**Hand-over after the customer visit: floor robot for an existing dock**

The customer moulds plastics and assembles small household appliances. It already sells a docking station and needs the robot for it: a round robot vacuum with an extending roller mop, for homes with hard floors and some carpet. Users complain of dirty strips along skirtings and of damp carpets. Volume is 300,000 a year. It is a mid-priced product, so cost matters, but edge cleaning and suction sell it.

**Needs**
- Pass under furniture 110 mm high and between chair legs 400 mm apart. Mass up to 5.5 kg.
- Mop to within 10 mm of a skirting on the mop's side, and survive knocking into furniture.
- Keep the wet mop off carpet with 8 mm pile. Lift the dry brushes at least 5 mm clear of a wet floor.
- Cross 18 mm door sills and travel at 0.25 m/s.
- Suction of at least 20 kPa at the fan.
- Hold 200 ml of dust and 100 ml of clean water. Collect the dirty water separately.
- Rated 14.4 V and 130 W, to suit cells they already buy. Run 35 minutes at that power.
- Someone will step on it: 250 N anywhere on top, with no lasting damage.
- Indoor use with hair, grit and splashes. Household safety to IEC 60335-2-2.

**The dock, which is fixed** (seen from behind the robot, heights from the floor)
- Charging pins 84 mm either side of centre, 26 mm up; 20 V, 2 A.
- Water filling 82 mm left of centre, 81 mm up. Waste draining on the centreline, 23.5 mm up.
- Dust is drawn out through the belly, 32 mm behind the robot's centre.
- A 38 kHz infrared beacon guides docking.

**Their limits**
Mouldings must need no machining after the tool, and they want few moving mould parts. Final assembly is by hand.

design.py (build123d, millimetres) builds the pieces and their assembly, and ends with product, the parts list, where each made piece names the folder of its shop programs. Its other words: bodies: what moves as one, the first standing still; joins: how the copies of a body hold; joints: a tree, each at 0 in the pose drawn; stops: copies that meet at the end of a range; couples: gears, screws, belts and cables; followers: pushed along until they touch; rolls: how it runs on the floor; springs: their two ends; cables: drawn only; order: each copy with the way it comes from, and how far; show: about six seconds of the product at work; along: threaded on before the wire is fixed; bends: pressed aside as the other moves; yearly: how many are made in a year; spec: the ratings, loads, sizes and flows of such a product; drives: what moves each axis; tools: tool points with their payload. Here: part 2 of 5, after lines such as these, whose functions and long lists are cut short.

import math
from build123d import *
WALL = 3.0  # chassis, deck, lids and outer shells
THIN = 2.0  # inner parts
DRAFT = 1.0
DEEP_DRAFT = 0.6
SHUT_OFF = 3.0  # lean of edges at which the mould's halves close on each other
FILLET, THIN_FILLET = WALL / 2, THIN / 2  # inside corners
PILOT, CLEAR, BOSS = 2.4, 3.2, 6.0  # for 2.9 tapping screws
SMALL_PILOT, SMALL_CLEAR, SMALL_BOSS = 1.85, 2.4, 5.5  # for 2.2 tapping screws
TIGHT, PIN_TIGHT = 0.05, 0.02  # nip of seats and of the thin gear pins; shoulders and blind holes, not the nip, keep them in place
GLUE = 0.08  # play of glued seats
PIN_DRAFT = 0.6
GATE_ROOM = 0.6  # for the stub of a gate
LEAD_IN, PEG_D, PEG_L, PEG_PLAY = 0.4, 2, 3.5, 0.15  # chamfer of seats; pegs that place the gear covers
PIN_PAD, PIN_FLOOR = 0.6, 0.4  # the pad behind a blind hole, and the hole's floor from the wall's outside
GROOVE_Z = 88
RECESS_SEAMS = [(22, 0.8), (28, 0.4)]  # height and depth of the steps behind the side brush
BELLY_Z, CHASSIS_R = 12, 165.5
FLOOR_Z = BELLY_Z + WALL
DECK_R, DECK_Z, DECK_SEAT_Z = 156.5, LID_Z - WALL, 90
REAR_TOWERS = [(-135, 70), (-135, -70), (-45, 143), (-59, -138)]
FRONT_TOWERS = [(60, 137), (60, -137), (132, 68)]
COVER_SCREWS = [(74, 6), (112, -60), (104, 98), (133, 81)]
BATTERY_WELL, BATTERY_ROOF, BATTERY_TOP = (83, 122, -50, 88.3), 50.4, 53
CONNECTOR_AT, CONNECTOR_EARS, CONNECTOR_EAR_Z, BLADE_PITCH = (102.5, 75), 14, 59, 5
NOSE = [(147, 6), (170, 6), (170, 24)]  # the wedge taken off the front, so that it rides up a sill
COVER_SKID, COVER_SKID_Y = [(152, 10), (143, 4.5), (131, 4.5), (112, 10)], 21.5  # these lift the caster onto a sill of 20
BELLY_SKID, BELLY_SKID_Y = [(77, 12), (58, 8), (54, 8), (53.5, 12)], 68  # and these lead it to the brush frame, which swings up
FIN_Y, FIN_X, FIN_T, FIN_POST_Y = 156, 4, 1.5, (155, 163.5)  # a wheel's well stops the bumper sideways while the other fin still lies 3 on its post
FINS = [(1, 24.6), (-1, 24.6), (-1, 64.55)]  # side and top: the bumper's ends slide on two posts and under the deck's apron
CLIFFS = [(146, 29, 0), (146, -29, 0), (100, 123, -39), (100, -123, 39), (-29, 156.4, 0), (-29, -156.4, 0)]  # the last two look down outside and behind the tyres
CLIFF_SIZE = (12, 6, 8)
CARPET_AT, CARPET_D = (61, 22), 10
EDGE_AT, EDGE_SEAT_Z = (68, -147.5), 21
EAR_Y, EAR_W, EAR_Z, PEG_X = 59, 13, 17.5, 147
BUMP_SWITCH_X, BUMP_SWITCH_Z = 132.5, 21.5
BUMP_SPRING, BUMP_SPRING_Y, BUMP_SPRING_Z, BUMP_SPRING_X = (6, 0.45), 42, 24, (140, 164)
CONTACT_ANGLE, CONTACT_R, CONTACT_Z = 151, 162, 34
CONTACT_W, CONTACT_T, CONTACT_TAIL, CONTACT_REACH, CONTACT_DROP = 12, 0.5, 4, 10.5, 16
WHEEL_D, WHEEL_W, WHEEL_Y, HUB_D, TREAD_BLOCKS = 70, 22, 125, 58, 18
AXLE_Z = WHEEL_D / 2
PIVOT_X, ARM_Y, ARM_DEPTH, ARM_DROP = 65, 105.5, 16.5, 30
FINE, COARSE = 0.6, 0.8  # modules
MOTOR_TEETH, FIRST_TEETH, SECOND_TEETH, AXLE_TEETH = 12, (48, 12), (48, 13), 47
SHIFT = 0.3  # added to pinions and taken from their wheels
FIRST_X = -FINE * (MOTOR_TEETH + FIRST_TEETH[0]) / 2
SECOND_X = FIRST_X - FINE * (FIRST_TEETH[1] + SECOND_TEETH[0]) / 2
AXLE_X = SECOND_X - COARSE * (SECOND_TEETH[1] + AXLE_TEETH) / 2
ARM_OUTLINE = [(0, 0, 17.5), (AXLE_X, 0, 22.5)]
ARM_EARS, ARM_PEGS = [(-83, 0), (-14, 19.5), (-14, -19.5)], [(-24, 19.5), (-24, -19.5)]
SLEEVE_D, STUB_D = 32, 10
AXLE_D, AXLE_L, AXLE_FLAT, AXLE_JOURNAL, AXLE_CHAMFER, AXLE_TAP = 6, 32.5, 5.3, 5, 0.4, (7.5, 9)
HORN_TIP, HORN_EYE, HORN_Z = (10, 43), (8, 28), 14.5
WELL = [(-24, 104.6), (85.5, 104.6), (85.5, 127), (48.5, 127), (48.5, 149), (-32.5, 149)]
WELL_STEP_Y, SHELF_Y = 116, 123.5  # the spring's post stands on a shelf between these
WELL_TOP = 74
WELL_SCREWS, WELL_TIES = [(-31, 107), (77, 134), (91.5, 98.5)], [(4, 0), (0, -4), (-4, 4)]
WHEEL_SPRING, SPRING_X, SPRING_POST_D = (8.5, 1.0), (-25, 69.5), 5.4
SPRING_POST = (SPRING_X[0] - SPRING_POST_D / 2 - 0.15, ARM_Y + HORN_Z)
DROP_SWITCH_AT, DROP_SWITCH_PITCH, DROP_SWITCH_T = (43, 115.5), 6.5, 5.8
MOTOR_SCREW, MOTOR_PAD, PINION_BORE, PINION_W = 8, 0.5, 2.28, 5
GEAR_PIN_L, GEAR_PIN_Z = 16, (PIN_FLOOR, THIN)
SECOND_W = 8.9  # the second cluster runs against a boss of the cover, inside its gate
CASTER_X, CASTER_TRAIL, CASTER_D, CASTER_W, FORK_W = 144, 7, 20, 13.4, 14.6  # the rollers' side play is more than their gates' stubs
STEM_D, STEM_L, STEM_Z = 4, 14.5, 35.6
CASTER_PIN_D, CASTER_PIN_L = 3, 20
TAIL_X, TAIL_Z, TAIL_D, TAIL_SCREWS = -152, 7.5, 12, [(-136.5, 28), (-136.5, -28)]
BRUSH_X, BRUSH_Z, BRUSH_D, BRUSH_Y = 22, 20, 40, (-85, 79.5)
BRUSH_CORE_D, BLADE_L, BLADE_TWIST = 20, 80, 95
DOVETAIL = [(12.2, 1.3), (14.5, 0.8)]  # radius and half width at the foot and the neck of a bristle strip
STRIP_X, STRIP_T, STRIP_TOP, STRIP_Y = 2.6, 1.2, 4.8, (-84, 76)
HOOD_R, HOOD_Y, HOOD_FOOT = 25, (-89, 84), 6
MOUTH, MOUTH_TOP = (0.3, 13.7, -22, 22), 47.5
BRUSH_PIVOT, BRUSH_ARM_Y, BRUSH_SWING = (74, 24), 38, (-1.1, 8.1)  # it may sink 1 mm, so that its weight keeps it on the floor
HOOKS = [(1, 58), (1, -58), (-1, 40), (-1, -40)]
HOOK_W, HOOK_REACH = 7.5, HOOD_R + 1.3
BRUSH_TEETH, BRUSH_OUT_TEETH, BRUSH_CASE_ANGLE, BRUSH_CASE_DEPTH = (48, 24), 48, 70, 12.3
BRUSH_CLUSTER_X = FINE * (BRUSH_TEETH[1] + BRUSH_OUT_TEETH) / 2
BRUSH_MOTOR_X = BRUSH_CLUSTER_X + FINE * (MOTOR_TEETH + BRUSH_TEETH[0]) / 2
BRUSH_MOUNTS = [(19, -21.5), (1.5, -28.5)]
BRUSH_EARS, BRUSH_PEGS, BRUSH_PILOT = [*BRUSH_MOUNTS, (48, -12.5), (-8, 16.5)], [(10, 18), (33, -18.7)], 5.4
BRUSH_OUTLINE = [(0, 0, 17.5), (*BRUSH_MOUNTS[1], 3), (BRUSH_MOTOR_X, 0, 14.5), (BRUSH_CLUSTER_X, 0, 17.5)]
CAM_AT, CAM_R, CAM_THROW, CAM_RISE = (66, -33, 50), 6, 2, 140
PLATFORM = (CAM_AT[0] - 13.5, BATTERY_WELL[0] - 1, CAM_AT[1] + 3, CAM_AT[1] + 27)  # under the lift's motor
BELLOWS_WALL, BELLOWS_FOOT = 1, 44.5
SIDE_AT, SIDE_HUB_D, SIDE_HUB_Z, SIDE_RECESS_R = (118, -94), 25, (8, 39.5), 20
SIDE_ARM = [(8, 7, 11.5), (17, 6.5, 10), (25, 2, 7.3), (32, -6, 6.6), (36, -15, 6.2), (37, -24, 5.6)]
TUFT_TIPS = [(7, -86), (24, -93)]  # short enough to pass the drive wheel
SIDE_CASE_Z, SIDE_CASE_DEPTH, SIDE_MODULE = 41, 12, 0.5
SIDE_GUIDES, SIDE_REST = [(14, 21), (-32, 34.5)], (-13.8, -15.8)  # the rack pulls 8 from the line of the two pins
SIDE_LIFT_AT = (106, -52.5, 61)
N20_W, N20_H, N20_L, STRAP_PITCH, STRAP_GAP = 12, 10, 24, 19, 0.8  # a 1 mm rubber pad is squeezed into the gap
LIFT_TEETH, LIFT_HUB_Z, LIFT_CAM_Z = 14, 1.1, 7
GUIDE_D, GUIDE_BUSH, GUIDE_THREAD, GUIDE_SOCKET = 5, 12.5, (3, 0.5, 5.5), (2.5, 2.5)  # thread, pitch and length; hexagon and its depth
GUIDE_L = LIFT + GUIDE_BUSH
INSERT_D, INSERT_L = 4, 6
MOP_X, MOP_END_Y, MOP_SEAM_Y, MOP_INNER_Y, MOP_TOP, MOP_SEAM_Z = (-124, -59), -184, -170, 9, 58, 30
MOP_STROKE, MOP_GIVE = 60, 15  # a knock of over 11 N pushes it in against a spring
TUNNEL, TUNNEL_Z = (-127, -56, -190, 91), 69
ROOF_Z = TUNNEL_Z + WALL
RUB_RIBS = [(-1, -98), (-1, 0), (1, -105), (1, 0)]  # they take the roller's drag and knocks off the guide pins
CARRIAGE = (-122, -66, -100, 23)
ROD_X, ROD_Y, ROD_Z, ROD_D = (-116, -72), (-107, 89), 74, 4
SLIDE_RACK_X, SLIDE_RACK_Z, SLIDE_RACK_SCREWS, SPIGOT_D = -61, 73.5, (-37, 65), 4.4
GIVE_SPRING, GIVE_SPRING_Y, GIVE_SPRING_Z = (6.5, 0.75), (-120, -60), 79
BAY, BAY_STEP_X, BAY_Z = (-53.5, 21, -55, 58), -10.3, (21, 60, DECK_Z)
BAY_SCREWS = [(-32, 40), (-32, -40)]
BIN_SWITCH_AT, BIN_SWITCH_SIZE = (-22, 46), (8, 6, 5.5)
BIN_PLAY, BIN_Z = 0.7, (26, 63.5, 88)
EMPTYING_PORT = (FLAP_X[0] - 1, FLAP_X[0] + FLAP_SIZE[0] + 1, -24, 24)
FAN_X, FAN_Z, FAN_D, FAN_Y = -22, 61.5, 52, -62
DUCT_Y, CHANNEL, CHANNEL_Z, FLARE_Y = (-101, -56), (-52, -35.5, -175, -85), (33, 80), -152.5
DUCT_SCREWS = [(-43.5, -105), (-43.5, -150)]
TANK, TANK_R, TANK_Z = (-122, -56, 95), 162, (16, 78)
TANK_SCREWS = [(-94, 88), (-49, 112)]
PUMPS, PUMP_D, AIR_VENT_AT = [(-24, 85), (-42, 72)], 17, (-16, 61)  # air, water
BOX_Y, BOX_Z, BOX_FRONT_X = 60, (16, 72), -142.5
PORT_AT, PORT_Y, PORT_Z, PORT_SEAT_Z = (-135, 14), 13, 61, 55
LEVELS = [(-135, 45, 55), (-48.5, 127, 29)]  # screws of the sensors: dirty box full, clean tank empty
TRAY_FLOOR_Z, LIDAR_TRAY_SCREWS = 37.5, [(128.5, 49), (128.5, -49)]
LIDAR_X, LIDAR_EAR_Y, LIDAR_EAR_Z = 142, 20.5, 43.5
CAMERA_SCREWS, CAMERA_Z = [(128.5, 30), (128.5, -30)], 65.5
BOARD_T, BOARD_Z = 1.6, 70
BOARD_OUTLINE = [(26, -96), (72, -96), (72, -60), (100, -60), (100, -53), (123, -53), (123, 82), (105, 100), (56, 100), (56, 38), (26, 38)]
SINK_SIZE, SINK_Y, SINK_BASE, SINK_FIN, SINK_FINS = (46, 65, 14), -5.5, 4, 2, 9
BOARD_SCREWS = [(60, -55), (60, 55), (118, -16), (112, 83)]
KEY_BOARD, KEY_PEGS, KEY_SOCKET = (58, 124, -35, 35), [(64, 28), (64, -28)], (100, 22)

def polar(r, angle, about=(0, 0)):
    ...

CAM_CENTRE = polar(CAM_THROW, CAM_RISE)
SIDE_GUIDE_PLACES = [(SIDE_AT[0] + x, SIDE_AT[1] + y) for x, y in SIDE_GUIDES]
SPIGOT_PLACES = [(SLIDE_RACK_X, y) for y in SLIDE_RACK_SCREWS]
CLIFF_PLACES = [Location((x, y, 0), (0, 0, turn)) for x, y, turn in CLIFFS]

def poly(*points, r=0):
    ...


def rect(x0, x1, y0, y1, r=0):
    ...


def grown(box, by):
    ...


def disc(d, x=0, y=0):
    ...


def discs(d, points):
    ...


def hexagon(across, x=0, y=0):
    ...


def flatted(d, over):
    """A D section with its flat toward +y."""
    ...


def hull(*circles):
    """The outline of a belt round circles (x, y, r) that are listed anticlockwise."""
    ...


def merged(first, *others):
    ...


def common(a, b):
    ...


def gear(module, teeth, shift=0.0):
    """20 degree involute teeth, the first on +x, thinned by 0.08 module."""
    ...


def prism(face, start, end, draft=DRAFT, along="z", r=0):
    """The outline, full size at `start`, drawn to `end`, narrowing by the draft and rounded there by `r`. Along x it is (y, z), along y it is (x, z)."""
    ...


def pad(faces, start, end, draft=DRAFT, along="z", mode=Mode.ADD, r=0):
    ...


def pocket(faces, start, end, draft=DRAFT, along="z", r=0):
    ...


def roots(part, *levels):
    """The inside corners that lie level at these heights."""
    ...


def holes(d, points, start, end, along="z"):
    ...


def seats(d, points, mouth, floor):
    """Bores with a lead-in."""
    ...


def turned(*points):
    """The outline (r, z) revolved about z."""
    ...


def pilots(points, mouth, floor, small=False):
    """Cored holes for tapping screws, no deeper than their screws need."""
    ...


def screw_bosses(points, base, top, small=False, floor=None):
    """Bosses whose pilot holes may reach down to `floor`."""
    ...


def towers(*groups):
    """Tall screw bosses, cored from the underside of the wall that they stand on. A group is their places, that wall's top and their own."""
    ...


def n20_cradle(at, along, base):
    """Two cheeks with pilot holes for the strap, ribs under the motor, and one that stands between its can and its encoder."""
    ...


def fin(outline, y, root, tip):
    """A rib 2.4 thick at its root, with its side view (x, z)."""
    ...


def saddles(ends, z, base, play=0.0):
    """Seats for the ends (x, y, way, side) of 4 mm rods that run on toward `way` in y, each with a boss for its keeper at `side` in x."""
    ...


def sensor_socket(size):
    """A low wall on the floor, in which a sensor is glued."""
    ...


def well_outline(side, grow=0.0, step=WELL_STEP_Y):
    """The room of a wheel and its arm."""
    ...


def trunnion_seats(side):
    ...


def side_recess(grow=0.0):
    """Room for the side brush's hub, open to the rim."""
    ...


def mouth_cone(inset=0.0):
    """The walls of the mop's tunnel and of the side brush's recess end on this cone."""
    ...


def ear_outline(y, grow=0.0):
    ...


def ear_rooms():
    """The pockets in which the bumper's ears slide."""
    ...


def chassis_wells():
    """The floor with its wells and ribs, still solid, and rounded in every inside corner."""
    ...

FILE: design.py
def chassis_fittings():
    """The bosses, webs, ribs and seats that stand on the floor and the wells."""
    ties = [(x, side * y, x + dx, side * (y + dy), AXLE_Z) for (x, y), (dx, dy) in zip([*WELL_SCREWS, FRONT_TOWERS[0]], (*WELL_TIES, (0, -8))) for side in (-1, 1)]
    ties += [(*FRONT_TOWERS[2], BATTERY_WELL[1] + 1, FRONT_TOWERS[2][1], BATTERY_TOP), (WELL_SCREWS[2][0], -WELL_SCREWS[2][1], WELL_SCREWS[2][0] + 5, 1 - WELL_SCREWS[2][1], AXLE_Z)]
    post = GIVE_SPRING_Y[0] - SPIGOT_D / 2
    with BuildPart() as fittings:
        pad(disc(9, CASTER_X), 29, STEM_Z - 0.1)
        pad(discs(9, SIDE_GUIDE_PLACES), SIDE_CASE_Z, FLOOR_Z - 1, -DEEP_DRAFT)
        pad(discs(BOSS, COVER_SCREWS), BELLY_Z + 5, BELLY_Z + 14)
        pad([rect(x + 2, TUNNEL[0] - 1.5, y - 1, y + 1) for x, y in (PORT_AT, LEVELS[0][:2])], PORT_SEAT_Z - 0.5, FLOOR_Z, -DRAFT)
        pad(disc(2.8, SIDE_AT[0] + SIDE_REST[0], SIDE_AT[1] + SIDE_REST[1]), SIDE_CASE_Z - 2, SIDE_CASE_Z, 0)
        add([prism(hull((x0, y0, 1.7), (x1, y1, 1.7)), top - 0.5, FLOOR_Z - 1, -DEEP_DRAFT) for x0, y0, x1, y1, top in ties])  # webs from bosses to the walls beside them
        screw_bosses([(CONNECTOR_AT[0] + x, CONNECTOR_AT[1]) for x in (-CONNECTOR_EARS, CONNECTOR_EARS)], BATTERY_TOP, CONNECTOR_EAR_Z, small=True)
        pad(discs(BOSS, TAIL_SCREWS), FLOOR_Z, FLOOR_Z + 7)
        screw_bosses(BOARD_SCREWS[2:], BATTERY_TOP, BOARD_Z)
        screw_bosses([(x, side * y) for x, y in WELL_SCREWS for side in (-1, 1)], FLOOR_Z, AXLE_Z)
        screw_bosses([EDGE_AT], FLOOR_Z, EDGE_SEAT_Z, small=True)
        screw_bosses([(BUMP_SWITCH_X, y) for y in (-EAR_Y, EAR_Y)], FLOOR_Z, BUMP_SWITCH_Z, small=True)
        with Locations(Rot(0, 0, CONTACT_ANGLE), Rot(0, 0, -CONTACT_ANGLE)):
            pad(rect(CONTACT_R + 2, CONTACT_R + 10.6, -1.2, 1.2), BELLY_Z, CONTACT_Z - 2)
            screw_bosses([(CONTACT_R, 0)], FLOOR_Z, CONTACT_Z, small=True)
        pad([rect(-161, -140, y - 1, y + 1) for y in (-35, 35)], FLOOR_Z, BOX_Z[0] - 0.1, 0)
        pad([rect(-152, -129, y - 1, y + 1) for y in (-BOX_Y - 1.4, BOX_Y + 1.4)], FLOOR_Z, 30)
        pad([rect(-112, -62, 101, 103), rect(-64, -62, 103, 140)], FLOOR_Z, TANK_Z[0], 0)
        for side in (-1, 1):
            near, far = (side * y for y in FIN_POST_Y)
            pad(merged(rect(FIN_X + 1, FIN_X + 8, *sorted((far, far - side * 2.5))), rect(FIN_X + 3.3, FIN_X + 5.7, *sorted((near, far)))), FLOOR_Z, FINS[0][1] - FIN_T - 0.2)
        pad(rect(FAN_X - 6, FAN_X + 6, -80, -77.5), FLOOR_Z, FAN_Z - FAN_D / 2 - 4.1)
        pad(discs(PUMP_D + 7, PUMPS), FLOOR_Z, FLOOR_Z + 12)
        for y in (-BUMP_SPRING_Y, BUMP_SPRING_Y):
            pad(rect(BUMP_SPRING_X[0] - 2, BUMP_SPRING_X[0], y - 4.5, y + 4.5), BUMP_SPRING_Z + 5, FLOOR_Z, -DEEP_DRAFT)
            pad(rect(BUMP_SPRING_X[0] + 4, BUMP_SPRING_X[0] + 6, y - 5.5, y + 5.5), BUMP_SPRING_Z + 3, FLOOR_Z, -DEEP_DRAFT)
            pocket(merged(disc(6.4, y, BUMP_SPRING_Z), rect(y - 3.2, y + 3.2, BUMP_SPRING_Z, 40)), BUMP_SPRING_X[0] + 3, BUMP_SPRING_X[0] + 7, 0, "x")
        # seats of the lift motors and the slide rack
        n20_cradle(SIDE_LIFT_AT, "y", BATTERY_TOP)
        n20_cradle(CAM_AT, "y", CAM_AT[2] - N20_H / 2)
        pad([rect(SLIDE_RACK_X + x - 0.8, SLIDE_RACK_X + x + 0.8, GIVE_SPRING_Y[1], SLIDE_RACK_SCREWS[1] + MOP_GIVE) for x in (-2.8, 2.8)] + discs(SPIGOT_D + 1, SPIGOT_PLACES), ROOF_Z, SLIDE_RACK_Z, 0)
        pad(discs(SPIGOT_D, SPIGOT_PLACES), SLIDE_RACK_Z, SLIDE_RACK_Z + THIN + 0.2, 0)
        pad(disc(SPIGOT_D, SLIDE_RACK_X, post), ROOF_Z, GIVE_SPRING_Z + 5, 0.5)
        pad(rect(SLIDE_RACK_X - 1.2, SLIDE_RACK_X + 1.2, post - 5, post), ROOF_Z, GIVE_SPRING_Z - 0.4)
        for side in (-1, 1):  # the wheel spring is hooked on this post before the housing goes on, whose roof then props it
            x, y = SPRING_POST[0], side * SPRING_POST[1]
            pad(disc(SPRING_POST_D, x, y), WELL_TOP - 1, AXLE_Z, -0.5)
            pad(disc(SPRING_POST_D, x, y), WELL_TOP - 1, WELL_TOP, 30)
            pad(rect(WELL[-1][0] + 0.3, x, y - 1.2, y + 1.2), AXLE_Z, AXLE_Z + HORN_EYE[1] - 0.6, DEEP_DRAFT)
    return fittings.part


def chassis_rooms():
    """What is taken out of the chassis: the wells' rooms, and the openings, cores and holes of its floor."""
    blades = (CONNECTOR_AT[0] - 1.5 * BLADE_PITCH, CONNECTOR_AT[0] + 1.5 * BLADE_PITCH, CONNECTOR_AT[1] - 3.2, CONNECTOR_AT[1] + 3.2)
    with BuildPart() as rooms:
        pad(rect(*TUNNEL, 3), BELLY_Z, TUNNEL_Z, r=FILLET)
        pad([rect(CARRIAGE[0] - 0.6, CARRIAGE[1] + 0.6, CARRIAGE[2], CARRIAGE[3] + MOP_STROKE), carriage_tongue(0.6)], TUNNEL_Z - 1, ROOF_Z, 0)
        for side, y in RUB_RIBS:
            face = MOP_X[side > 0] + side * 0.35
            pocket(rect(*sorted((face, face + side * 3.5)), y - 0.8, y + 0.8), MOP_SEAM_Z, TUNNEL_Z, -0.5)
        pad(rect(*BATTERY_WELL, 2.2), BELLY_Z, BATTERY_ROOF, DEEP_DRAFT, r=FILLET)
        pad(rect(*blades, 1), BATTERY_ROOF, BATTERY_TOP, 0)
        for side in (-1, 1):
            pad(well_outline(side, step=SHELF_Y), AXLE_Z, BELLY_Z, -DEEP_DRAFT)
            add(trunnion_seats(side))
            pad(rect(WELL[-1][0], WELL[0][0] - WALL, *sorted((side * WELL_STEP_Y, side * (SHELF_Y - WALL))), 1), BELLY_Z, AXLE_Z - WALL)
            pad(rect(BRUSH_PIVOT[0] - 2.2, BRUSH_PIVOT[0] + 2.2, *sorted((side * (BRUSH_ARM_Y + 6.3), side * (BRUSH_ARM_Y + 10.3)))), BELLY_Z, BRUSH_PIVOT[1] - 4.3)
            pad(disc(3, *polar(CONTACT_R, side * CONTACT_ANGLE)), BELLY_Z, CONTACT_Z - 9.5)
        for top, depth in ((SIDE_CASE_Z - 2, 0), *RECESS_SEAMS):
            pad(side_recess(depth), BELLY_Z, top)
        pad(disc(38, CASTER_X), BELLY_Z, 27.5, r=FILLET)
        pad(disc(STEM_D + 0.2, CASTER_X), 27, STEM_Z, 0)
        add(ear_rooms())
        pad(rect(PLATFORM[0] + WALL, BATTERY_WELL[0] - WALL, PLATFORM[2] + WALL, PLATFORM[3] - WALL, 2.2), BELLY_Z, CAM_AT[2] - N20_H / 2 - WALL, DEEP_DRAFT, r=FILLET)
        pad(rect(*EMPTYING_PORT, 2), BELLY_Z, BAY_Z[0])
        pad(rect(BRUSH_X - 32.5, BRUSH_X + 30, HOOD_Y[0] - 5, 100.8, 2), BELLY_Z, FLOOR_Z + FILLET, 0)
        pad(discs(PUMP_D + 3.3, PUMPS), FLOOR_Z + 12, FLOOR_Z)
        # notches in the rim for the bumper's springs and flags
        pad([rect(152, 170, y - 4.8, y + 4.8) for y in (-BUMP_SPRING_Y, BUMP_SPRING_Y)], TRAY_FLOOR_Z, BUMP_SPRING_Z - 4.5)
        pad([rect(147, 170, y - 2.5, y + 2.5) for y in (-EAR_Y, EAR_Y)], TRAY_FLOOR_Z, BUMP_SWITCH_Z)
        # seats of the bottom cover's bosses and of the inserts, and room for the tail roller and its fork's gate
        pad(discs(9.4, COVER_SCREWS), BELLY_Z, BELLY_Z + 3)
        pad(discs(INSERT_D - TIGHT, SIDE_GUIDE_PLACES), SIDE_CASE_Z, SIDE_CASE_Z - INSERT_L - 1, 0)
        pad(discs(5, SIDE_GUIDE_PLACES), SIDE_CASE_Z - INSERT_L - 3, BELLY_Z, -DEEP_DRAFT)
        pad(disc(5, TAIL_SCREWS[0][0]), BELLY_Z, BELLY_Z + GATE_ROOM, 30)
        pad([rect(TAIL_X - 5.5, TAIL_X + 5.5, -8, 8, 1), disc(4.2, *AIR_VENT_AT)], BELLY_Z, FLOOR_Z, 0)
        # windows of the floor sensors
        with Locations(CLIFF_PLACES):
            pad(rect(1 - CLIFF_SIZE[0] / 2, CLIFF_SIZE[0] / 2 - 1, 1 - CLIFF_SIZE[1] / 2, CLIFF_SIZE[1] / 2 - 1, 1), FLOOR_Z, BELLY_Z, 0)
        pad(disc(CARPET_D + GLUE, *CARPET_AT), FLOOR_Z + 3, FLOOR_Z, 0)
        pad(disc(CARPET_D - 2, *CARPET_AT), FLOOR_Z, BELLY_Z, 0)
    return rooms.part


def make_chassis():
    wells, fittings, rooms = chassis_wells(), chassis_fittings(), chassis_rooms()
    with BuildPart() as chassis:
        # rim, high behind the bumper's middle and round the tank, and open beside the wheels and the dirty box
        pad(disc(2 * CHASSIS_R + 6), BELLY_Z, TRAY_FLOOR_Z)
        pocket(disc(2 * CHASSIS_R - 2 * WALL), TRAY_FLOOR_Z, FLOOR_Z, DEEP_DRAFT, r=FILLET)
        pocket([rect(TANK[1], 180, 72, 180), rect(-180, 180, -180, -72), rect(-180, 0, -80, TANK[2] - 3)], TRAY_FLOOR_Z + 1, 22)
        pocket([rect(-40, 72, -180, 180), rect(-180, -140, -BOX_Y - 1, BOX_Y + 1)], 23, FLOOR_Z)
        pad([ear_outline(y, THIN) for y in (-EAR_Y, EAR_Y)], BELLY_Z, BUMP_SWITCH_Z)
        pad(discs(13.4, COVER_SCREWS), BELLY_Z, BELLY_Z + 5.5)
        pad(poly((153.6, FLOOR_Z), (166, FLOOR_Z), (166, FLOOR_Z + 9.7)), -52, 52, 0, "y")
        # sockets of the bin switch and the floor sensors
        with Locations(BIN_SWITCH_AT):
            sensor_socket(BIN_SWITCH_SIZE)
        with Locations(CLIFF_PLACES):
            sensor_socket(CLIFF_SIZE)
        pad(disc(CARPET_D + 3, *CARPET_AT), FLOOR_Z, FLOOR_Z + 3, 0)
        # wells, trimmed to the round body, and the nose
        add(wells)
        pad(disc(2 * CHASSIS_R), BELLY_Z, ROOF_Z + 1, DEEP_DRAFT, mode=Mode.INTERSECT)
        mouths = [rect(TUNNEL[0] - WALL, TUNNEL[1] + WALL, TUNNEL[2], -80), side_recess(WALL)]
        add([prism(mouth, BELLY_Z, ROOF_Z, -DRAFT).cut(mouth_cone()) for mouth in mouths], mode=Mode.SUBTRACT)
        pocket(poly(*NOSE), -70, 70, 0, "y")
        add([fittings] + [fin(BELLY_SKID, y, BELLY_Z, 0) for y in (-BELLY_SKID_Y, BELLY_SKID_Y)])
        # bosses and saddles whose holes reach into the wall below
        towers((REAR_TOWERS[:3], FLOOR_Z, GROOVE_Z), (REAR_TOWERS[3:], ROOF_Z, GROOVE_Z), (FRONT_TOWERS, FLOOR_Z, DECK_SEAT_Z), (BOARD_SCREWS[:2], FLOOR_Z, BOARD_Z), (TANK_SCREWS[1:], FLOOR_Z, TANK_Z[1]),
               (DUCT_SCREWS, FLOOR_Z, CHANNEL_Z[0]), ([PORT_AT], FLOOR_Z, PORT_SEAT_Z), *[([(x, y)], FLOOR_Z, top) for x, y, top in LEVELS])
        screw_bosses(TANK_SCREWS[:1], ROOF_Z, TANK_Z[1], floor=TUNNEL_Z - 2)
        screw_bosses(LIDAR_TRAY_SCREWS, FLOOR_Z, TRAY_FLOOR_Z)
        screw_bosses(BAY_SCREWS, FLOOR_Z, BAY_Z[0], floor=BELLY_Z)
        saddles([(x, y, way, side) for x, side in zip(ROD_X, (1, -1)) for y, way in zip(ROD_Y, (1, -1))], ROD_Z, ROOF_Z)
        saddles([(BRUSH_PIVOT[0], side * (BRUSH_ARM_Y + 10.3), -side, -1) for side in (-1, 1)], BRUSH_PIVOT[1], FLOOR_Z, play=0.1)
        pilots(SPIGOT_PLACES, SLIDE_RACK_Z + THIN + 0.2, TUNNEL_Z - 2, small=True)
        pilots(COVER_SCREWS, BELLY_Z + 3, BELLY_Z + 12)
        pilots(TAIL_SCREWS, BELLY_Z, FLOOR_Z + 5.5)
        add(rooms, mode=Mode.SUBTRACT)
    return chassis.part


def make_bottom_cover():
    """It shuts the battery's well and the hollows of the belly's front, and carries the skids and the bumper's pegs."""
    low, pegs = BELLY_Z - THIN, [(PEG_X, y) for y in (-EAR_Y, EAR_Y)]
    with BuildPart() as cover:
        pad(common(poly((54, -62), (78, -62), (78, -69), (153.5, -69), (153.5, 106), (94, 106), (78, 90), (78, 62), (54, 62), r=3), disc(2 * CHASSIS_R - 4)), BELLY_Z, low, 2)
        pocket(poly(*NOSE), -70, 70, 0, "y")
        add([fin(COVER_SKID, y, low, 0) for y in (-COVER_SKID_Y, COVER_SKID_Y)])
        pad([rect(x - 6, x + 3, y - 5.5, y + 5.5, 1.5) for x, y in pegs], BELLY_Z, EAR_Z - 1.45)
        pocket([rect(x - 4.2, x + 1.2, y - 3.7, y + 3.7, 0.8) for x, y in pegs], low, EAR_Z - 3.3)
        pad(discs(4, pegs), EAR_Z - 1.45, EAR_Z + 1.2, 0)
        pad(discs(9, COVER_SCREWS), BELLY_Z, BELLY_Z + 3)
        pocket(discs(6.2, COVER_SCREWS), low, BELLY_Z + 1)
        holes(CLEAR, COVER_SCREWS, low, BELLY_Z + 3)
        pocket([hull((CASTER_X, 0, 19), (CASTER_X + 20, 0, 19)), disc(CARPET_D - 2, *CARPET_AT)] + [rect(x - 5, x + 5, y - 2, y + 2, 1) for x, y, _ in CLIFFS[:2]], low, BELLY_Z, 0)
    return cover.part


def make_lidar_tray():
    floor, back = TRAY_FLOOR_Z + THIN, BATTERY_WELL[1] + WALL
    wall = [(back + 13.5, -65), (back + 0.2, -20), (back + 0.2, 20), (back + 13.5, 65)]
    with BuildPart() as tray:
        pad(common(poly((back + 12, -65), (back, -54), (back, 54), (back + 12, 65), (175, 65), (175, -65)), disc(2 * CHASSIS_R - 3)), TRAY_FLOOR_Z, floor, 0)
        pad(poly(*wall, *[(x + 2.3, y) for x, y in wall[::-1]]), floor, CAMERA_Z, DEEP_DRAFT)
        fillet([roots(tray.part, floor).sort_by_distance((back + 15, y, floor))[0] for y in (-35, 0, 35)], THIN_FILLET)  # in front of the wall
        # bosses for the lidar and the camera, and the way for their leads
        screw_bosses(CAMERA_SCREWS, floor, CAMERA_Z)
        screw_bosses([(LIDAR_X, y) for y in (-LIDAR_EAR_Y, LIDAR_EAR_Y)], floor, LIDAR_EAR_Z, small=True, floor=TRAY_FLOOR_Z)
        holes(CLEAR, LIDAR_TRAY_SCREWS, TRAY_FLOOR_Z, floor)
        pocket(rect(back - 1, back + 4, 8, 16), CAMERA_Z, BATTERY_TOP + 1)
    return tray.part


def make_charging_contact():
    x, t = CONTACT_REACH, CONTACT_T
    with BuildPart() as contact:
        bend = common(disc(4 * t, x, -t).cut(disc(2 * t, x, -t)), rect(x, x + 3 * t, -t, 2 * t))
        pad(merged(rect(-CONTACT_TAIL, x, 0, t), bend, rect(x + t, x + 2 * t, -CONTACT_DROP, -t)), -CONTACT_W / 2, CONTACT_W / 2, 0, "y")
        holes(SMALL_CLEAR, [(0, 0)], -1, 1)
    return contact.part


def make_main_board():
    with BuildPart() as board:
        pad(poly(*BOARD_OUTLINE, r=2), 0, BOARD_T, 0)
        holes(CLEAR, BOARD_SCREWS, 0, BOARD_T)
    return board.part


def sink_outline():
    width, _, height = SINK_SIZE
    edges = [k * (width - SINK_FIN) / (SINK_FINS - 1) - width / 2 for k in range(SINK_FINS)]
    comb = [corner for x in edges for corner in ((x, SINK_BASE), (x, height), (x + SINK_FIN, height), (x + SINK_FIN, SINK_BASE))]
    return [(-width / 2, 0), *comb[1:-1], (width / 2, 0)]


def make_heat_sink():
    with BuildPart() as sink:
        pad(poly(*sink_outline()), -SINK_SIZE[1] / 2, SINK_SIZE[1] / 2, 0, "y")
    return sink.part


def make_battery_pad():
    with BuildPart() as foam:
        pad(rect(-13, 13, -13, 13, 3), 0, 2, 0)
    return foam.part


def make_key_board():
    with BuildPart() as board:
        pad(rect(*KEY_BOARD, 2), 0, BOARD_T, 0)
        holes(CLEAR, KEY_PEGS, 0, BOARD_T)
    return board.part


# ---------------------------------------------------------------- drive wheels and caster

def case_outline(circles, inset=0.0):
    return hull(*[(x, y, r - inset) for x, y, r in circles])


def case_face(circles, ears, pegs, inside=False):
    """The outline of a gear case with its ears and the bosses of its pegs, or of the room inside."""
    if inside:
        return case_outline(circles, THIN).cut(*discs(SMALL_BOSS - 0.6, ears), *discs(PEG_D + 1.8, pegs)).faces().sort_by(SortBy.AREA)[-1]
    return merged(case_outline(circles), *discs(SMALL_BOSS, ears), *discs(PEG_D + 2.4, pegs))


def cover_pegs(pegs, rim):
    pad(discs(PEG_D, pegs), rim, rim + PEG_L - 1, 0)
    pad(discs(PEG_D, pegs), rim + PEG_L - 1, rim + PEG_L, 25)


def gear_tub(circles, ears, pegs, depth, pilot=8):
    """The tub of a gear case, with its floor on z = 0 and pilot holes in its ears."""
    pad(case_face(circles, ears, pegs), depth, 0, DEEP_DRAFT)
    pocket(case_face(circles, ears, pegs, inside=True), depth, THIN, DEEP_DRAFT, r=THIN_FILLET)
    pilots(ears, depth, depth - pilot, small=True)
    cover_pegs(pegs, depth)


def gear_lid(circles, ears, pegs):
    pad(case_face(circles, ears, pegs), 0, THIN, 0)
    holes(SMALL_CLEAR, ears, 0, THIN)
    seats(PEG_D + PEG_PLAY, pegs, 0, THIN)


def motor_seat(x):
    """Pilot and screw holes for the face of a 385 motor."""
    screws = [(x, -MOTOR_SCREW), (x, MOTOR_SCREW)]
    pad(discs(5.4, screws), THIN, THIN + MOTOR_PAD, 0)
    holes(10.1, [(x, 0)], 0, THIN)
    holes(2.8, screws, 0, THIN + MOTOR_PAD)


def make_right_wheel_arm():
    with BuildPart() as arm:
        gear_tub(ARM_OUTLINE, ARM_EARS, ARM_PEGS, ARM_DEPTH)
        pad(disc(16.8, AXLE_X), THIN, 7.5)
        fillet(roots(arm.part, THIN), THIN_FILLET)
        pad(disc(SLEEVE_D + 2.2), 0, -0.7, 0)
        pad(disc(SLEEVE_D), 0, -8, 0.5)
        pocket(disc(28.2), -8, 0, 0.5, r=0.5)
        motor_seat(0)
        pad(disc(5, FIRST_X), 0, -PIN_PAD, 0)
        for x, top, floor in zip((FIRST_X, SECOND_X), (2.8, 6.6), GEAR_PIN_Z):
            pad(disc(5, x), THIN, top)
            seats(2 - PIN_TIGHT, [(x, 0)], top, floor)
        seats(13 - TIGHT, [(AXLE_X, 0)], 7.5, 2.5)  # seat of a 686 bearing
        holes(10.5, [(AXLE_X, 0)], 2.5, 1.8)
        # the horn takes the spring and trips the drop switch; the toe stops the swing
        horn = merged(poly((-3, 16.5), (13, 10), (13, HORN_TIP[1]), (7, HORN_TIP[1]), (4.5, 33), (4.5, 23)), disc(6, *HORN_TIP))
        pad(horn.cut(disc(33)).faces().sort_by(SortBy.AREA)[-1], ARM_DEPTH, 2 * HORN_Z - ARM_DEPTH, DEEP_DRAFT)
        holes(2.5, [HORN_EYE], 0, ARM_DEPTH)
        pad(rect(16.3, 28, 0, 4), ARM_DEPTH, 4, DEEP_DRAFT)
    return arm.part


def make_left_wheel_arm():
    with BuildPart() as arm:
        add(mirror(make_right_wheel_arm(), Plane.XZ, mode=Mode.PRIVATE))
    return arm.part


def make_wheel_arm_cover():
    with BuildPart() as cover:
        gear_lid(ARM_OUTLINE, ARM_EARS, ARM_PEGS)
        pad(disc(4.8, FIRST_X), 0, -5.3)
        pad(disc(4.2, SECOND_X), 0, -GATE_ROOM, 0)
        pad(disc(4.6, SECOND_X), THIN, THIN + PIN_PAD, 0)
        for x, mouth, floor in zip((FIRST_X, SECOND_X), (-5.3, -GATE_ROOM), GEAR_PIN_Z):
            seats(2 - PIN_TIGHT, [(x, 0)], mouth, floor + GEAR_PIN_L + 0.15 - ARM_DEPTH)
        pad(disc(23, AXLE_X), THIN, 7.5)
        pad(disc(23, AXLE_X), 0, -GATE_ROOM, 0)  # keeps the axle gear's gate off the cover
        seats(19 - TIGHT, [(AXLE_X, 0)], -GATE_ROOM, 6 - GATE_ROOM)  # seat of a 626 bearing, which bears a foot over the wheel
        holes(16, [(AXLE_X, 0)], 0, 7.5)
        pad(disc(STUB_D + 3), THIN, 4.8, 0)
        pad(disc(STUB_D), 4.8, 7.5, 0)
        pocket(disc(6.4), 0, 5.5)
    return cover.part


def make_motor_pinion():
    with BuildPart() as pinion:
        pad(gear(FINE, MOTOR_TEETH, SHIFT), 0, PINION_W, 0)
        holes(PINION_BORE, [(0, 0)], 0, PINION_W)
    return pinion.part


def make_first_cluster():
    with BuildPart() as cluster:
        pad(gear(FINE, FIRST_TEETH[0], -SHIFT), 0, 3, 0)
        pad(gear(FINE, FIRST_TEETH[1], SHIFT), 3, 8, 0)
        pocket(disc(23).cut(disc(10)).faces()[0], 3, 2, 0)
        holes(2.15, [(0, 0)], 0, 8)
    return cluster.part


def make_second_cluster():
    with BuildPart() as cluster:
        pad(gear(FINE, SECOND_TEETH[0], -SHIFT), 0, 3.5, 0)
        pad(gear(COARSE, SECOND_TEETH[1], SHIFT), 3.5, SECOND_W, 0)
        pocket(disc(23).cut(disc(6)).faces()[0], 0, 1.5, 0)
        holes(2.15, [(0, 0)], 0, SECOND_W)
    return cluster.part


def make_axle_gear():
    with BuildPart() as wheel:
        pad(gear(COARSE, AXLE_TEETH, -SHIFT), 3.9, 8.4, 0)
        pocket(disc(31), 8.4, 6.2, 0)
        pad(disc(10.5), 1, 7.8, 0)
        pad(disc(8.2), 0, 8.4, 0)
        pocket(flatted(AXLE_D - TIGHT, AXLE_FLAT - TIGHT), 3.9, 8.4, 0)
        pocket(flatted(AXLE_D - TIGHT, AXLE_FLAT - TIGHT), 3.9, 0, -DRAFT)
    return wheel.part


def make_axle():
    with BuildPart() as axle:
        pad(disc(AXLE_D), 0, AXLE_L, 0)
        chamfer(axle.edges().filter_by(GeomType.CIRCLE), AXLE_CHAMFER)
        pocket(rect(-4, 4, AXLE_FLAT - AXLE_D / 2, 4), AXLE_JOURNAL, AXLE_L, 0)
        holes(3, [(0, 0)], AXLE_L, AXLE_L - AXLE_TAP[0])  # M3
        holes(2.5, [(0, 0)], AXLE_L, AXLE_L - AXLE_TAP[1])
    return axle.part


def hub_rim(*inner):
    """The hub's outside, with the ridge that keys the tyre, closed by the points given."""
    r, mid = HUB_D / 2, WHEEL_W / 2
    return turned((r - 0.2, 0), (r, mid - 1), (r + 1.2, mid - 1), (r + 1.2, mid + 1), (r, mid + 1), (r - 0.2, WHEEL_W), *inner)

def make_wheel_hub():
    r, web = HUB_D / 2, (15.5, 18)
    with BuildPart() as hub:
        add(hub_rim((r - 2.2, WHEEL_W), (r - 2.3, web[1]), (0, web[1]), (0, web[0]), (r - 2.3, web[0]), (r - 2, 0)))
        pad(disc(11), web[0], 4)
        fillet(roots(hub.part, *web), THIN_FILLET)
        pad(disc(8.2), 4, 3 - GATE_ROOM)
        pocket(flatted(AXLE_D + TIGHT, AXLE_FLAT + TIGHT), 8, web[0], 0)
        pocket(flatted(AXLE_D + TIGHT, AXLE_FLAT + TIGHT), 8, 3 - GATE_ROOM, -DRAFT)
        holes(CLEAR, [(0, 0)], *web)
        pad(disc(13).cut(disc(9)).faces()[0], web[1], WHEEL_W - 1, 0)
        with PolarLocations(0, 6):
            pad(rect(5.5, r - 1.5, -0.9, 0.9), web[1], WHEEL_W - 1, 0)
    return hub.part


def make_tyre():
    r, mid, step = WHEEL_D / 2, WHEEL_W / 2, 360 / TREAD_BLOCKS
    with BuildPart() as tyre:
        add(turned((0, 0), (r - 0.4, 0), (r, mid - 1), (r, mid + 1), (r - 0.4, WHEEL_W), (0, WHEEL_W)))
        add(hub_rim((0, WHEEL_W), (0, 0)), mode=Mode.SUBTRACT)
        for edge, inward, turn in ((0, 1, 0), (WHEEL_W, -1, step / 2)):  # two staggered rows of blocks, and dimples in the side walls
            with PolarLocations(0, TREAD_BLOCKS, turn):
                pocket(rect(r - 2.2, r + 1, -2.2, 2.2), edge, mid - inward)
            with PolarLocations(0, TREAD_BLOCKS, turn + step / 2):
                pocket(poly((r - 4.8, -2.6), (r - 1.6, 0), (r - 4.8, 2.6)), edge, edge + 2 * inward, 0)
    return tyre.part


def toe_window(side):
    return prism(rect(PIVOT_X + 19, PIVOT_X + 25, *sorted((side * (ARM_Y + 3.3), side * (ARM_Y + ARM_DEPTH + 0.7)))), AXLE_Z + 17.4, AXLE_Z, -SHUT_OFF)


def make_left_wheel_housing():
    y = ARM_Y + HORN_Z
    with BuildPart() as housing:
        pad(well_outline(1, WALL), AXLE_Z, WELL_TOP, DEEP_DRAFT)
        pad([hull((x, y, 3.6), (x + dx, y + dy, 4)) for (x, y), (dx, dy) in zip(WELL_SCREWS, WELL_TIES)], AXLE_Z, AXLE_Z + WALL, 0)
        pocket(well_outline(1), AXLE_Z, WELL_TOP - THIN, DEEP_DRAFT, r=THIN_FILLET)
        holes(CLEAR, WELL_SCREWS, AXLE_Z, AXLE_Z + WALL)
        add([*trunnion_seats(1), toe_window(1)], mode=Mode.SUBTRACT)
        pocket(rect(DROP_SWITCH_AT[0] + 5.4, PIVOT_X + 15, y - 2.8, y + 2.8), WELL_TOP - THIN, WELL_TOP, 0)  # slot for the horn
        seats(SPRING_POST_D + 0.2, [SPRING_POST], WELL_TOP - THIN, WELL_TOP)
        holes(SPRING_POST_D + 0.2 + 2 * LEAD_IN, [SPRING_POST], WELL_TOP - THIN - THIN_FILLET, WELL_TOP - THIN)
        switch = [(DROP_SWITCH_AT[0], DROP_SWITCH_AT[1] + dy) for dy in (-DROP_SWITCH_PITCH / 2, DROP_SWITCH_PITCH / 2)]
        pad(discs(4, switch), WELL_TOP - THIN, WELL_TOP - 5, 0)
        holes(1.3, switch, WELL_TOP, WELL_TOP - 5)
    return housing.part


def make_right_wheel_housing():
    with BuildPart() as housing:
        add(mirror(make_left_wheel_housing(), Plane.XZ, mode=Mode.PRIVATE))
    return housing.part


def coil(outer, wire, length):
    pad(disc(outer).cut(disc(outer - 2 * wire)).faces()[0], 0, length, 0)


def make_wheel_spring():
    with BuildPart() as spring:
        coil(*WHEEL_SPRING, SPRING_X[1] - SPRING_X[0])
    return spring.part


def make_bumper_spring():
    with BuildPart() as spring:
        coil(*BUMP_SPRING, BUMP_SPRING_X[1] - BUMP_SPRING_X[0])
    return spring.part


def pin_seats(x, z):
    """The roller's pin slips through the right cheek, and its knurl bites in the left."""
    for d, end in ((CASTER_PIN_D + 0.05, -12), (CASTER_PIN_D - 0.08, 12)):
        holes(d, [(x, z)], 0, end, "y")


def cheeks(x0, x1):
    inner = FORK_W / 2
    return [rect(x0, x1, *sorted((side * inner, side * (inner + 2.8)))) for side in (-1, 1)]


def make_caster_fork():
    """Its skirt and the fronts of its cheeks stay above the line of the nose and the skids."""
    top, skirt = CASTER_D + 1, CASTER_D - 2
    with BuildPart() as fork:
        pad(disc(35), top, top + THIN, 0)
        pad(disc(9), top + THIN, 27.3)
        pad(common(disc(35), rect(5, 20, -20, 20)), top, skirt, 3)
        pocket(common(disc(30.6), rect(3, 20, -20, 20)), skirt, top, 2)
        pad(cheeks(-CASTER_TRAIL - 5, 9), top, CASTER_D / 2 - 4, 0.5)
        pocket(poly((-4, 5), (10, 5), (10, 15)), -12, 12, 0, "y")
        pin_seats(-CASTER_TRAIL, CASTER_D / 2)
        holes(STEM_D - 0.08, [(0, 0)], top, 28)
    return fork.part


def make_tail_fork():
    """Its roller takes the tail when the robot rocks back, after half a degree."""
    low, front, foot = BELLY_Z - THIN, TAIL_SCREWS[0][0] + 4.5, TAIL_Z - 4
    with BuildPart() as fork:
        pad(hull((TAIL_X - 4, 7, 5), (TAIL_X - 4, -7, 5), *[(x, y, 4.5) for x, y in TAIL_SCREWS[::-1]]), BELLY_Z, low, 20)
        pad(cheeks(TAIL_X - 7, front - 1), low, foot, 0.5)
        pocket([poly((TAIL_X + 3, foot), (front, foot), (front, low)), poly((TAIL_X - 3, foot), (TAIL_X - 8, foot), (TAIL_X - 8, low))], -12, 12, 0, "y")
        pocket(rect(TAIL_X - 6.2, TAIL_X + 6.2, -FORK_W / 2, FORK_W / 2), low, BELLY_Z, 0)
        pin_seats(TAIL_X, TAIL_Z)
        holes(CLEAR, TAIL_SCREWS, low, BELLY_Z)
    return fork.part


def make_tail_roller():
    r, w = TAIL_D / 2, CASTER_W / 2
    with BuildPart() as roller:
        add(turned((1.68, w), (r - 0.8, w), (r - 0.2, w - 2), (r, 0), (r - 0.2, 2 - w), (r - 0.8, -w), (1.68, -w), (1.6, 0)))
    return roller.part


def make_caster_roller():
    r, w = CASTER_D / 2, CASTER_W / 2
    half = [(1.68, w), (3.6, w), (3.7, 1), (r - 2.5, 1), (r - 2.3, w - 0.5), (r - 0.7, w - 0.5), (r - 0.2, w - 2.5)]
    with BuildPart() as roller:
        add(turned(*half, (r, 0), *[(x, -z) for x, z in half[::-1]], (1.6, 0)))
    return roller.part


def pin_outline(d, length):
    """A headed pin; its head bears on z = 0."""
    return [(0, -length), (d / 2 - 0.4, -length), (d / 2, -length + 0.7), (d / 2, 0), (0.8 * d, 0), (0.8 * d, 0.9), (0.8 * d - 0.3, 1.2), (0, 1.2)]


def make_caster_stem():
    with BuildPart() as stem:
        add(turned(*pin_outline(STEM_D, STEM_L)))
    return stem.part


def make_caster_pin():
    with BuildPart() as pin:
        add(turned(*pin_outline(CASTER_PIN_D, CASTER_PIN_L)))
    return pin.part


def guide_pin_outline(thread):
    """A shoulder screw, with its end at the diameter `thread`."""
    d, pitch, length = GUIDE_THREAD
    neck, start, tip = (d - 0.65 * pitch) / 2, -GUIDE_L - pitch, -GUIDE_L - length
    end = [(thread / 2, tip), (thread / 2, start), (neck, start)] if thread > 2 * neck else [(neck, tip)]
    return [(0, tip), *end, (neck, -GUIDE_L), (GUIDE_D / 2, -GUIDE_L), *pin_outline(GUIDE_D, GUIDE_L)[3:]]


def make_guide_pin():
    with BuildPart() as pin:
        add(turned(*guide_pin_outline(GUIDE_THREAD[0])))
        pocket(hexagon(GUIDE_SOCKET[0]), 1.2, 1.2 - GUIDE_SOCKET[1], 0)
    return pin.part


# ---------------------------------------------------------------- main brush

BRUSH_CASE = Plane((BRUSH_X, HOOD_Y[1], BRUSH_Z), x_dir=(polar(1, BRUSH_CASE_ANGLE)[0], 0, polar(1, BRUSH_CASE_ANGLE)[1]), z_dir=(0, 1, 0))


def hood_section(r, flare):
    """A half round over the brush, with sides that run down to the guard."""
    return merged(common(disc(2 * r, BRUSH_X, BRUSH_Z), rect(-50, 90, BRUSH_Z, 90)), poly((BRUSH_X - r, BRUSH_Z), (BRUSH_X - r - flare, HOOD_FOOT), (BRUSH_X + r + flare, HOOD_FOOT), (BRUSH_X + r, BRUSH_Z)))


def make_brush_frame():
    px, pz = BRUSH_PIVOT
    mounts = [(p.X, p.Z) for p in map(BRUSH_CASE.from_local_coords, BRUSH_MOUNTS)]
    horn = CAM_AT[0] + CAM_CENTRE[0] + CAM_R
    with BuildPart() as frame:
        pad(hood_section(HOOD_R, -0.25), *HOOD_Y, 0, "y")
        pad(poly((BRUSH_X - HOOD_R, HOOD_FOOT + 4), (mounts[1][0] - 3.4, BRUSH_Z), (mounts[1][0] - 3, mounts[1][1] + 2), (mounts[0][0] - 1.5, mounts[0][1] + 3.5), (BRUSH_X, BRUSH_Z + HOOD_R - 1), (BRUSH_X - 10, HOOD_FOOT + 4)), HOOD_Y[1] - THIN, HOOD_Y[1], 0, "y")
        pad(rect(*grown(MOUTH, THIN), 3), MOUTH_TOP - 0.6, BRUSH_Z + 3, -DRAFT)
        pad(rect(*grown(MOUTH, THIN), 3), MOUTH_TOP - 0.6, MOUTH_TOP, 40)  # leads into the bellows
        pad([rect(*sorted((BRUSH_X + side * (HOOD_R - 1), BRUSH_X + side * (HOOD_R + 1.2))), y - 5, y + 5) for side, y in HOOKS], BRUSH_Z - 2, BRUSH_Z, 0)
        for side in (-1, 1):  # pivot arms; the right one has a horn for the lift cam
            y = side * BRUSH_ARM_Y
            rise = [(horn + 3.5, CAM_AT[2] + 6), (horn, CAM_AT[2] + 6), (horn, CAM_AT[2] - 7), (horn - 9, pz + 6)] if side < 0 else [(px + 3.8, pz + 4.5)]
            outline = poly((BRUSH_X + 15, BRUSH_Z), (px + 4, BRUSH_Z), *rise, (BRUSH_X + 15, BRUSH_Z + 17))
            add(common(prism(outline, y - 3, y + 3, 0, "y"), prism(rect(0, 90, y - 1.7, y + 1.7), BRUSH_Z, 60, DEEP_DRAFT)))
            pad(rect(px - 4.2, px + 4.2, *sorted((y - side * 5.3, y + side * 4))), BRUSH_Z, pz + 4.2, 0.5)
            holes(ROD_D - 0.04, [BRUSH_PIVOT], y - side * 3.8, y + side * 5, "y")  # the pin is shut in between this floor and its saddle
        room = prism(rect(-20, 60, HOOD_Y[0] + THIN, HOOD_Y[1] - THIN), HOOD_FOOT, 50, 0.5)
        room = common(prism(hood_section(HOOD_R - WALL, 0.25), -100, 100, 0, "y"), room)
        add(room.fillet(0.8, [edge for edge in room.edges() if edge.bounding_box().size.Z > 1]), mode=Mode.SUBTRACT)
        pocket(rect(*MOUTH, 1), MOUTH_TOP, BRUSH_Z + 2, -DRAFT)
        pad([rect(BRUSH_X - 3, BRUSH_X + 3, y - 0.7, y + 0.7) for y in range(-72, 73, 12)], BRUSH_Z + HOOD_R - 1.5, BRUSH_Z + BRUSH_D / 2 + 0.4, 2)  # comb
        for width, (y0, y1) in ((25.4, (HOOD_Y[1] - 4, HOOD_Y[1])), (14.2, (HOOD_Y[0], HOOD_Y[0] + 4))):
            pocket(merged(disc(width, BRUSH_X, BRUSH_Z), rect(BRUSH_X - width / 2, BRUSH_X + width / 2, 0, BRUSH_Z)), y0, y1, 0, "y")
        holes(SMALL_CLEAR, mounts, HOOD_Y[1] - THIN, HOOD_Y[1], "y")
    return frame.part


def make_brush_guard():
    low, reach = HOOD_FOOT - WALL, HOOK_REACH
    with BuildPart() as guard:
        pad(rect(BRUSH_X - reach - 1.8, BRUSH_X + reach + 1.8, HOOD_Y[0] - 3, HOOD_Y[1] - 4.5, 2), HOOD_FOOT, low, 20)
        pocket(rect(BRUSH_X - 16.5, BRUSH_X + 16.5, BRUSH_Y[0] + 1, BRUSH_Y[1] - 3, 3), low, HOOD_FOOT, 0)
        pad(rect(BRUSH_X - 6, BRUSH_X + 6, HOOD_Y[0] - 2.9, HOOD_Y[0] - 1.3), HOOD_FOOT, HOOD_FOOT + 3, 0)  # keeps the end block in
        pad([rect(x - 2, x + 2, HOOD_Y[0] + THIN + 0.15, HOOD_Y[0] + THIN + 1.8) for x in (BRUSH_X - 19.3, BRUSH_X + 19.3)], HOOD_FOOT, HOOD_FOOT + 3, 0)  # locate it in the frame
        pocket(rect(*grown((STRIP_X, STRIP_X + STRIP_T, *STRIP_Y), GLUE / 2)), low, STRIP_TOP, 0)
        for side, y in HOOKS:
            at = lambda out, z: (BRUSH_X + side * (reach + out), z)
            pocket(rect(*sorted((at(-2, 0)[0], at(0.15, 0)[0])), y - 4.5, y + 4.5), low, HOOD_FOOT, 0)
            hook = poly(at(0.15, HOOD_FOOT), at(1.8, HOOD_FOOT), at(1.3, BRUSH_Z + 4), at(0.4, BRUSH_Z + 4), at(-0.75, BRUSH_Z + 0.9), at(-0.75, BRUSH_Z + 0.4), at(-0.05, BRUSH_Z))  # its ramp lets go at about 10 N
            add(common(prism(hook, y - 4, y + 4, 0, "y"), prism(rect(-20, 60, y - HOOK_W / 2, y + HOOK_W / 2), HOOD_FOOT, 30, SHUT_OFF)))
    return guard.part


def strip_section():
    front, low = STRIP_X + STRIP_T, HOOD_FOOT - WALL
    return [(STRIP_X, STRIP_TOP), (STRIP_X, low - 0.5), (front + 2.6, 0.1), (front + 3.2, 0.5), (front, low), (front, STRIP_TOP)]


def make_floor_strip():
    """A rubber lip behind the roll, which scoops up grit and shuts off the air from the rear."""
    with BuildPart() as strip:
        pad(poly(*strip_section()), *STRIP_Y, 0, "y")
    return strip.part


def make_brush_end_block():
    with BuildPart() as block:
        pad(merged(disc(14), rect(-7, 7, HOOD_FOOT - BRUSH_Z, 0)), 0, THIN + 0.05, 0)
        pad(merged(disc(18), rect(-9, 9, HOOD_FOOT - BRUSH_Z, 0)), THIN + 0.05, 3.2, 0)
        pad(disc(8), 3.2, 6, 0)
        holes(4.2, [(0, 0)], 0, 4.8)
    return block.part


def make_brush_gear_case():
    with BuildPart() as case:
        gear_tub(BRUSH_OUTLINE, BRUSH_EARS, BRUSH_PEGS, BRUSH_CASE_DEPTH, BRUSH_PILOT)
        pilots(BRUSH_MOUNTS, 0, BRUSH_PILOT, small=True)  # for the screws from the frame
        motor_seat(BRUSH_MOTOR_X)
        pad(disc(5, BRUSH_CLUSTER_X), THIN, 2.8)
        seats(2 - PIN_TIGHT, [(BRUSH_CLUSTER_X, 0)], 2.8, 1)
        pad(disc(25), 0, -4)
        seats(21 + GLUE, [(0, 0)], -4, 1)  # seat of a 6801 bearing
        holes(17.5, [(0, 0)], 1, THIN)
    return case.part


def make_brush_gear_cover():
    with BuildPart() as cover:
        gear_lid(BRUSH_OUTLINE, BRUSH_EARS, BRUSH_PEGS)
        pad(disc(5, BRUSH_CLUSTER_X), 0, -1.1, 0)
        seats(2 - PIN_TIGHT, [(BRUSH_CLUSTER_X, 0)], -1.1, 0.85)
        seats(4.2, [(0, 0)], 0, THIN)
    return cover.part


def make_brush_cluster():
    with BuildPart() as cluster:
        pad(gear(FINE, BRUSH_TEETH[0], -SHIFT), 0, 3, 0)
        pad(gear(FINE, BRUSH_TEETH[1]), 3, 8, 0)
        pocket(disc(9.6), 0, 6)
        pad(disc(5), 6.5, 0)
        holes(2.15, [(0, 0)], 0, 8)
    return cluster.part


def make_brush_output_gear():
    with BuildPart() as wheel:
        pad(gear(FINE, BRUSH_OUT_TEETH), 6.8, 10.3, 0)
        pad(disc(13.2), 6.8, 1, DEEP_DRAFT)
        pad(disc(12 + TIGHT), 1, -4, 0)  # in a 6801 bearing
        pad(disc(6), 10.3, BRUSH_CASE_DEPTH - 0.2, 0)
        pad(disc(4), 12, BRUSH_CASE_DEPTH + THIN, 0)
        pocket(hexagon(7.2), -4, 9, 0.5)
    return wheel.part


def make_brush_core():
    with BuildPart() as core:
        pad(disc(BRUSH_CORE_D).cut(disc(BRUSH_CORE_D - 2 * THIN)).faces()[0], -BLADE_L, BLADE_L, 0)
    return core.part


def brush_plug():
    """A flange that keeps hair from the bearings, on a spigot for the core."""
    add(turned((0, 0), (13.5, 0), (13.5, 1), (6, 2.2), (0, 2.2)))
    pad(disc(BRUSH_CORE_D - 2 * THIN - 0.04), 0, -8, PIN_DRAFT)
    pocket(disc(12), -8, 0)


def make_brush_drive_plug():
    with BuildPart() as plug:
        brush_plug()
        pad(hexagon(7), 2.2, 4.4, 0)
        pad(hexagon(7), 4.4, 10, 12)  # a short land and a taper let the roll tilt 12 degrees, out of the frame
        pocket(disc(3), 0, 7)
    return plug.part


def make_brush_idler_plug():
    with BuildPart() as plug:
        brush_plug()
        pad(disc(6.5), 2.2, 4, 0)
        pad(disc(4), 4, 8.6, PIN_DRAFT)
        pocket(disc(3), 0, 2.4)
    return plug.part


def twisted(face, hand):
    return Solid.extrude_linear_with_rotation(face, (0, 0, 0), (0, 0, BLADE_L), hand * BLADE_TWIST)


def both_sides(*half):
    return poly(*half, *[(x, -y) for x, y in half[::-1]])


def brush_blades(hand):
    """Half of the V: a sleeve with two spiral blades, and two dovetail channels for the bristles."""
    root, (foot, wide), (neck, narrow) = BRUSH_CORE_D / 2 + 1, *DOVETAIL
    pad(disc(BRUSH_CORE_D + 4), 0, BLADE_L, 0)
    blade = twisted(both_sides((root, 1.1), (BRUSH_D / 2 - 0.1, 0.6)), hand)
    channel = twisted(both_sides((root - 0.5, 3.6), (neck, 2.4), (neck, narrow + GLUE / 2), (foot, wide + GLUE / 2)), hand)
    add([spiral.rotate(Axis.Z, turn - hand * BLADE_TWIST / 2) for spiral, turns in ((blade, (90, 270)), (channel, (0, 180))) for turn in turns])
    holes(BRUSH_CORE_D, [(0, 0)], 0, BLADE_L)


def make_left_brush_blades():
    with BuildPart() as blades:
        brush_blades(1)
    return blades.part


def make_right_brush_blades():
    with BuildPart() as blades:
        brush_blades(-1)
    return blades.part


def bristle_row(hand):
    with BuildPart() as row:
        add(twisted(both_sides(*DOVETAIL, (BRUSH_D / 2 - 0.2, 1.5)), hand))
    return row.part


def n20_hub(top):
    """It slides onto a small gearmotor's D shaft, which bears no press, and a push-on washer keeps it there."""
    pad(disc(5.4), 3, LIFT_HUB_Z, 0)
    pad(disc(5.4), top, top + 0.2, 0)
    pocket(flatted(3 + TIGHT, 2.5 + TIGHT), LIFT_HUB_Z, top + 0.2, 0)


def make_lift_cam():
    with BuildPart() as cam:
        pad(disc(2 * CAM_R, *CAM_CENTRE), 3, LIFT_CAM_Z, 0)
        n20_hub(LIFT_CAM_Z)
    return cam.part


def make_bellows():
    """A sleeve glued on the brush's mouth, one wide fold, a bead that snaps through the bay's shelf, and a lip that the bin bends."""
    shelf, bead = BAY_Z[1], BAY_Z[1] + THIN
    rings = [(BELLOWS_FOOT, 0.06), (MOUTH_TOP, 0.06), (53.5, 4.5), (shelf - 0.3, 0.05), (bead + 0.9, 0.05), (BIN_Z[1] + 0.1, 0.4), (BIN_Z[1] + 0.6, 0.4)]
    outline = lambda out: rect(*grown(MOUTH, THIN + out), 3 + out)
    tube = lambda wall: Solid.make_loft([outline(out + wall).moved(Pos(0, 0, z)).outer_wire() for z, out in rings], ruled=True)
    with BuildPart() as bellows:
        add(tube(BELLOWS_WALL))
        pad(outline(BELLOWS_WALL + 0.55), bead, bead + 0.4, 0)
        pad(outline(BELLOWS_WALL + 0.55), bead + 0.4, bead + 0.85, 50)
        add(tube(0), mode=Mode.SUBTRACT)
    return bellows.part


# ---------------------------------------------------------------- side brush

def arm_section(k, grow=0.0):
    """The oval across the arm at its k-th station."""
    here, before, after = (Vector(*SIDE_ARM[min(max(k + step, 0), len(SIDE_ARM) - 1)]) for step in (0, -1, 1))
    way = Vector(after.X - before.X, after.Y - before.Y, 0).normalized()
    across, high = Vector(-way.Y, way.X, 0) * (3.3 + grow), Vector(0, 0, 2.1 + grow)
    return Wire([Edge.make_three_point_arc(here + across * side, here + high * side, here - across * side) for side in (1, -1)]), way


def arm_groove():
    """The groove along the arm's back."""
    return Solid.make_loft([Wire.make_circle(0.7, Plane((x, y, z + 2.3), z_dir=arm_section(k)[1])) for k, (x, y, z) in enumerate(SIDE_ARM)])


def make_side_brush():
    r, (low, top) = SIDE_HUB_D / 2, SIDE_HUB_Z
    with BuildPart() as brush:
        pad(disc(SIDE_HUB_D), low + 4, top, DEEP_DRAFT)
        add(Solid.revolve(merged(rect(0, r - 4, low, low + 4), common(disc(8, r - 4, low + 4), rect(r - 4, r, low, low + 4))).moved(Plane.XZ.location), 360, Axis.Z))
        add(Solid.make_loft([arm_section(k)[0] for k in range(len(SIDE_ARM))]).cut(arm_groove()))
        # hollow, with a hexagon socket and a sunk screw
        add(turned((5.8, top + 1), (5.8, 32.7), (6, low + 3), (r - 4, low + 3), (r - 2.5, low + 5), (r - 2.15, top + 1)), mode=Mode.SUBTRACT)
        holes(12, [(0, 0)], top + 1, 32.7)
        pocket(disc(8.3), 32.7, 28)
        pocket(hexagon(6.6), 28, 22, 0.5)
        pocket(disc(6.8), low, 19.5)
        holes(CLEAR, [(0, 0)], 19, 23)
    return brush.part


def make_bristle_tufts():
    """Two flat nylon tufts in a ferrule that is pushed over the arm's end."""
    end, way = Vector(*SIDE_ARM[-1]), arm_section(len(SIDE_ARM) - 1)[1]
    fork = end + way * 12 - Vector(0, 0, 1.8)
    flat = lambda at, to, w, h: Plane(at, x_dir=Vector(-to.Y, to.X, 0), z_dir=Vector(to.X, to.Y, 0)).location * rect(-w / 2, w / 2, -h / 2, h / 2, h / 3).outer_wire()
    with BuildPart() as tufts:
        add(Solid.make_loft([flat(end - way * 4, way, 10, 6.4), flat(end + way * 1.5, way, 10, 6.4)], ruled=True))
        add(Solid.make_loft([flat(end + way, way, 7.5, 5), flat(fork + way * 2, way, 9, 3.6)], ruled=True))
        for x, y in TUFT_TIPS:
            tip = Vector(x, y, 0.9)
            add(Solid.make_loft([flat(fork - way * 2, tip - fork, 5.5, 2.2), flat(tip, tip - fork, 7, 1.6)], ruled=True))
        add(Solid.make_loft([arm_section(k, -0.02)[0] for k in range(len(SIDE_ARM))]), mode=Mode.SUBTRACT)
    return tufts.part
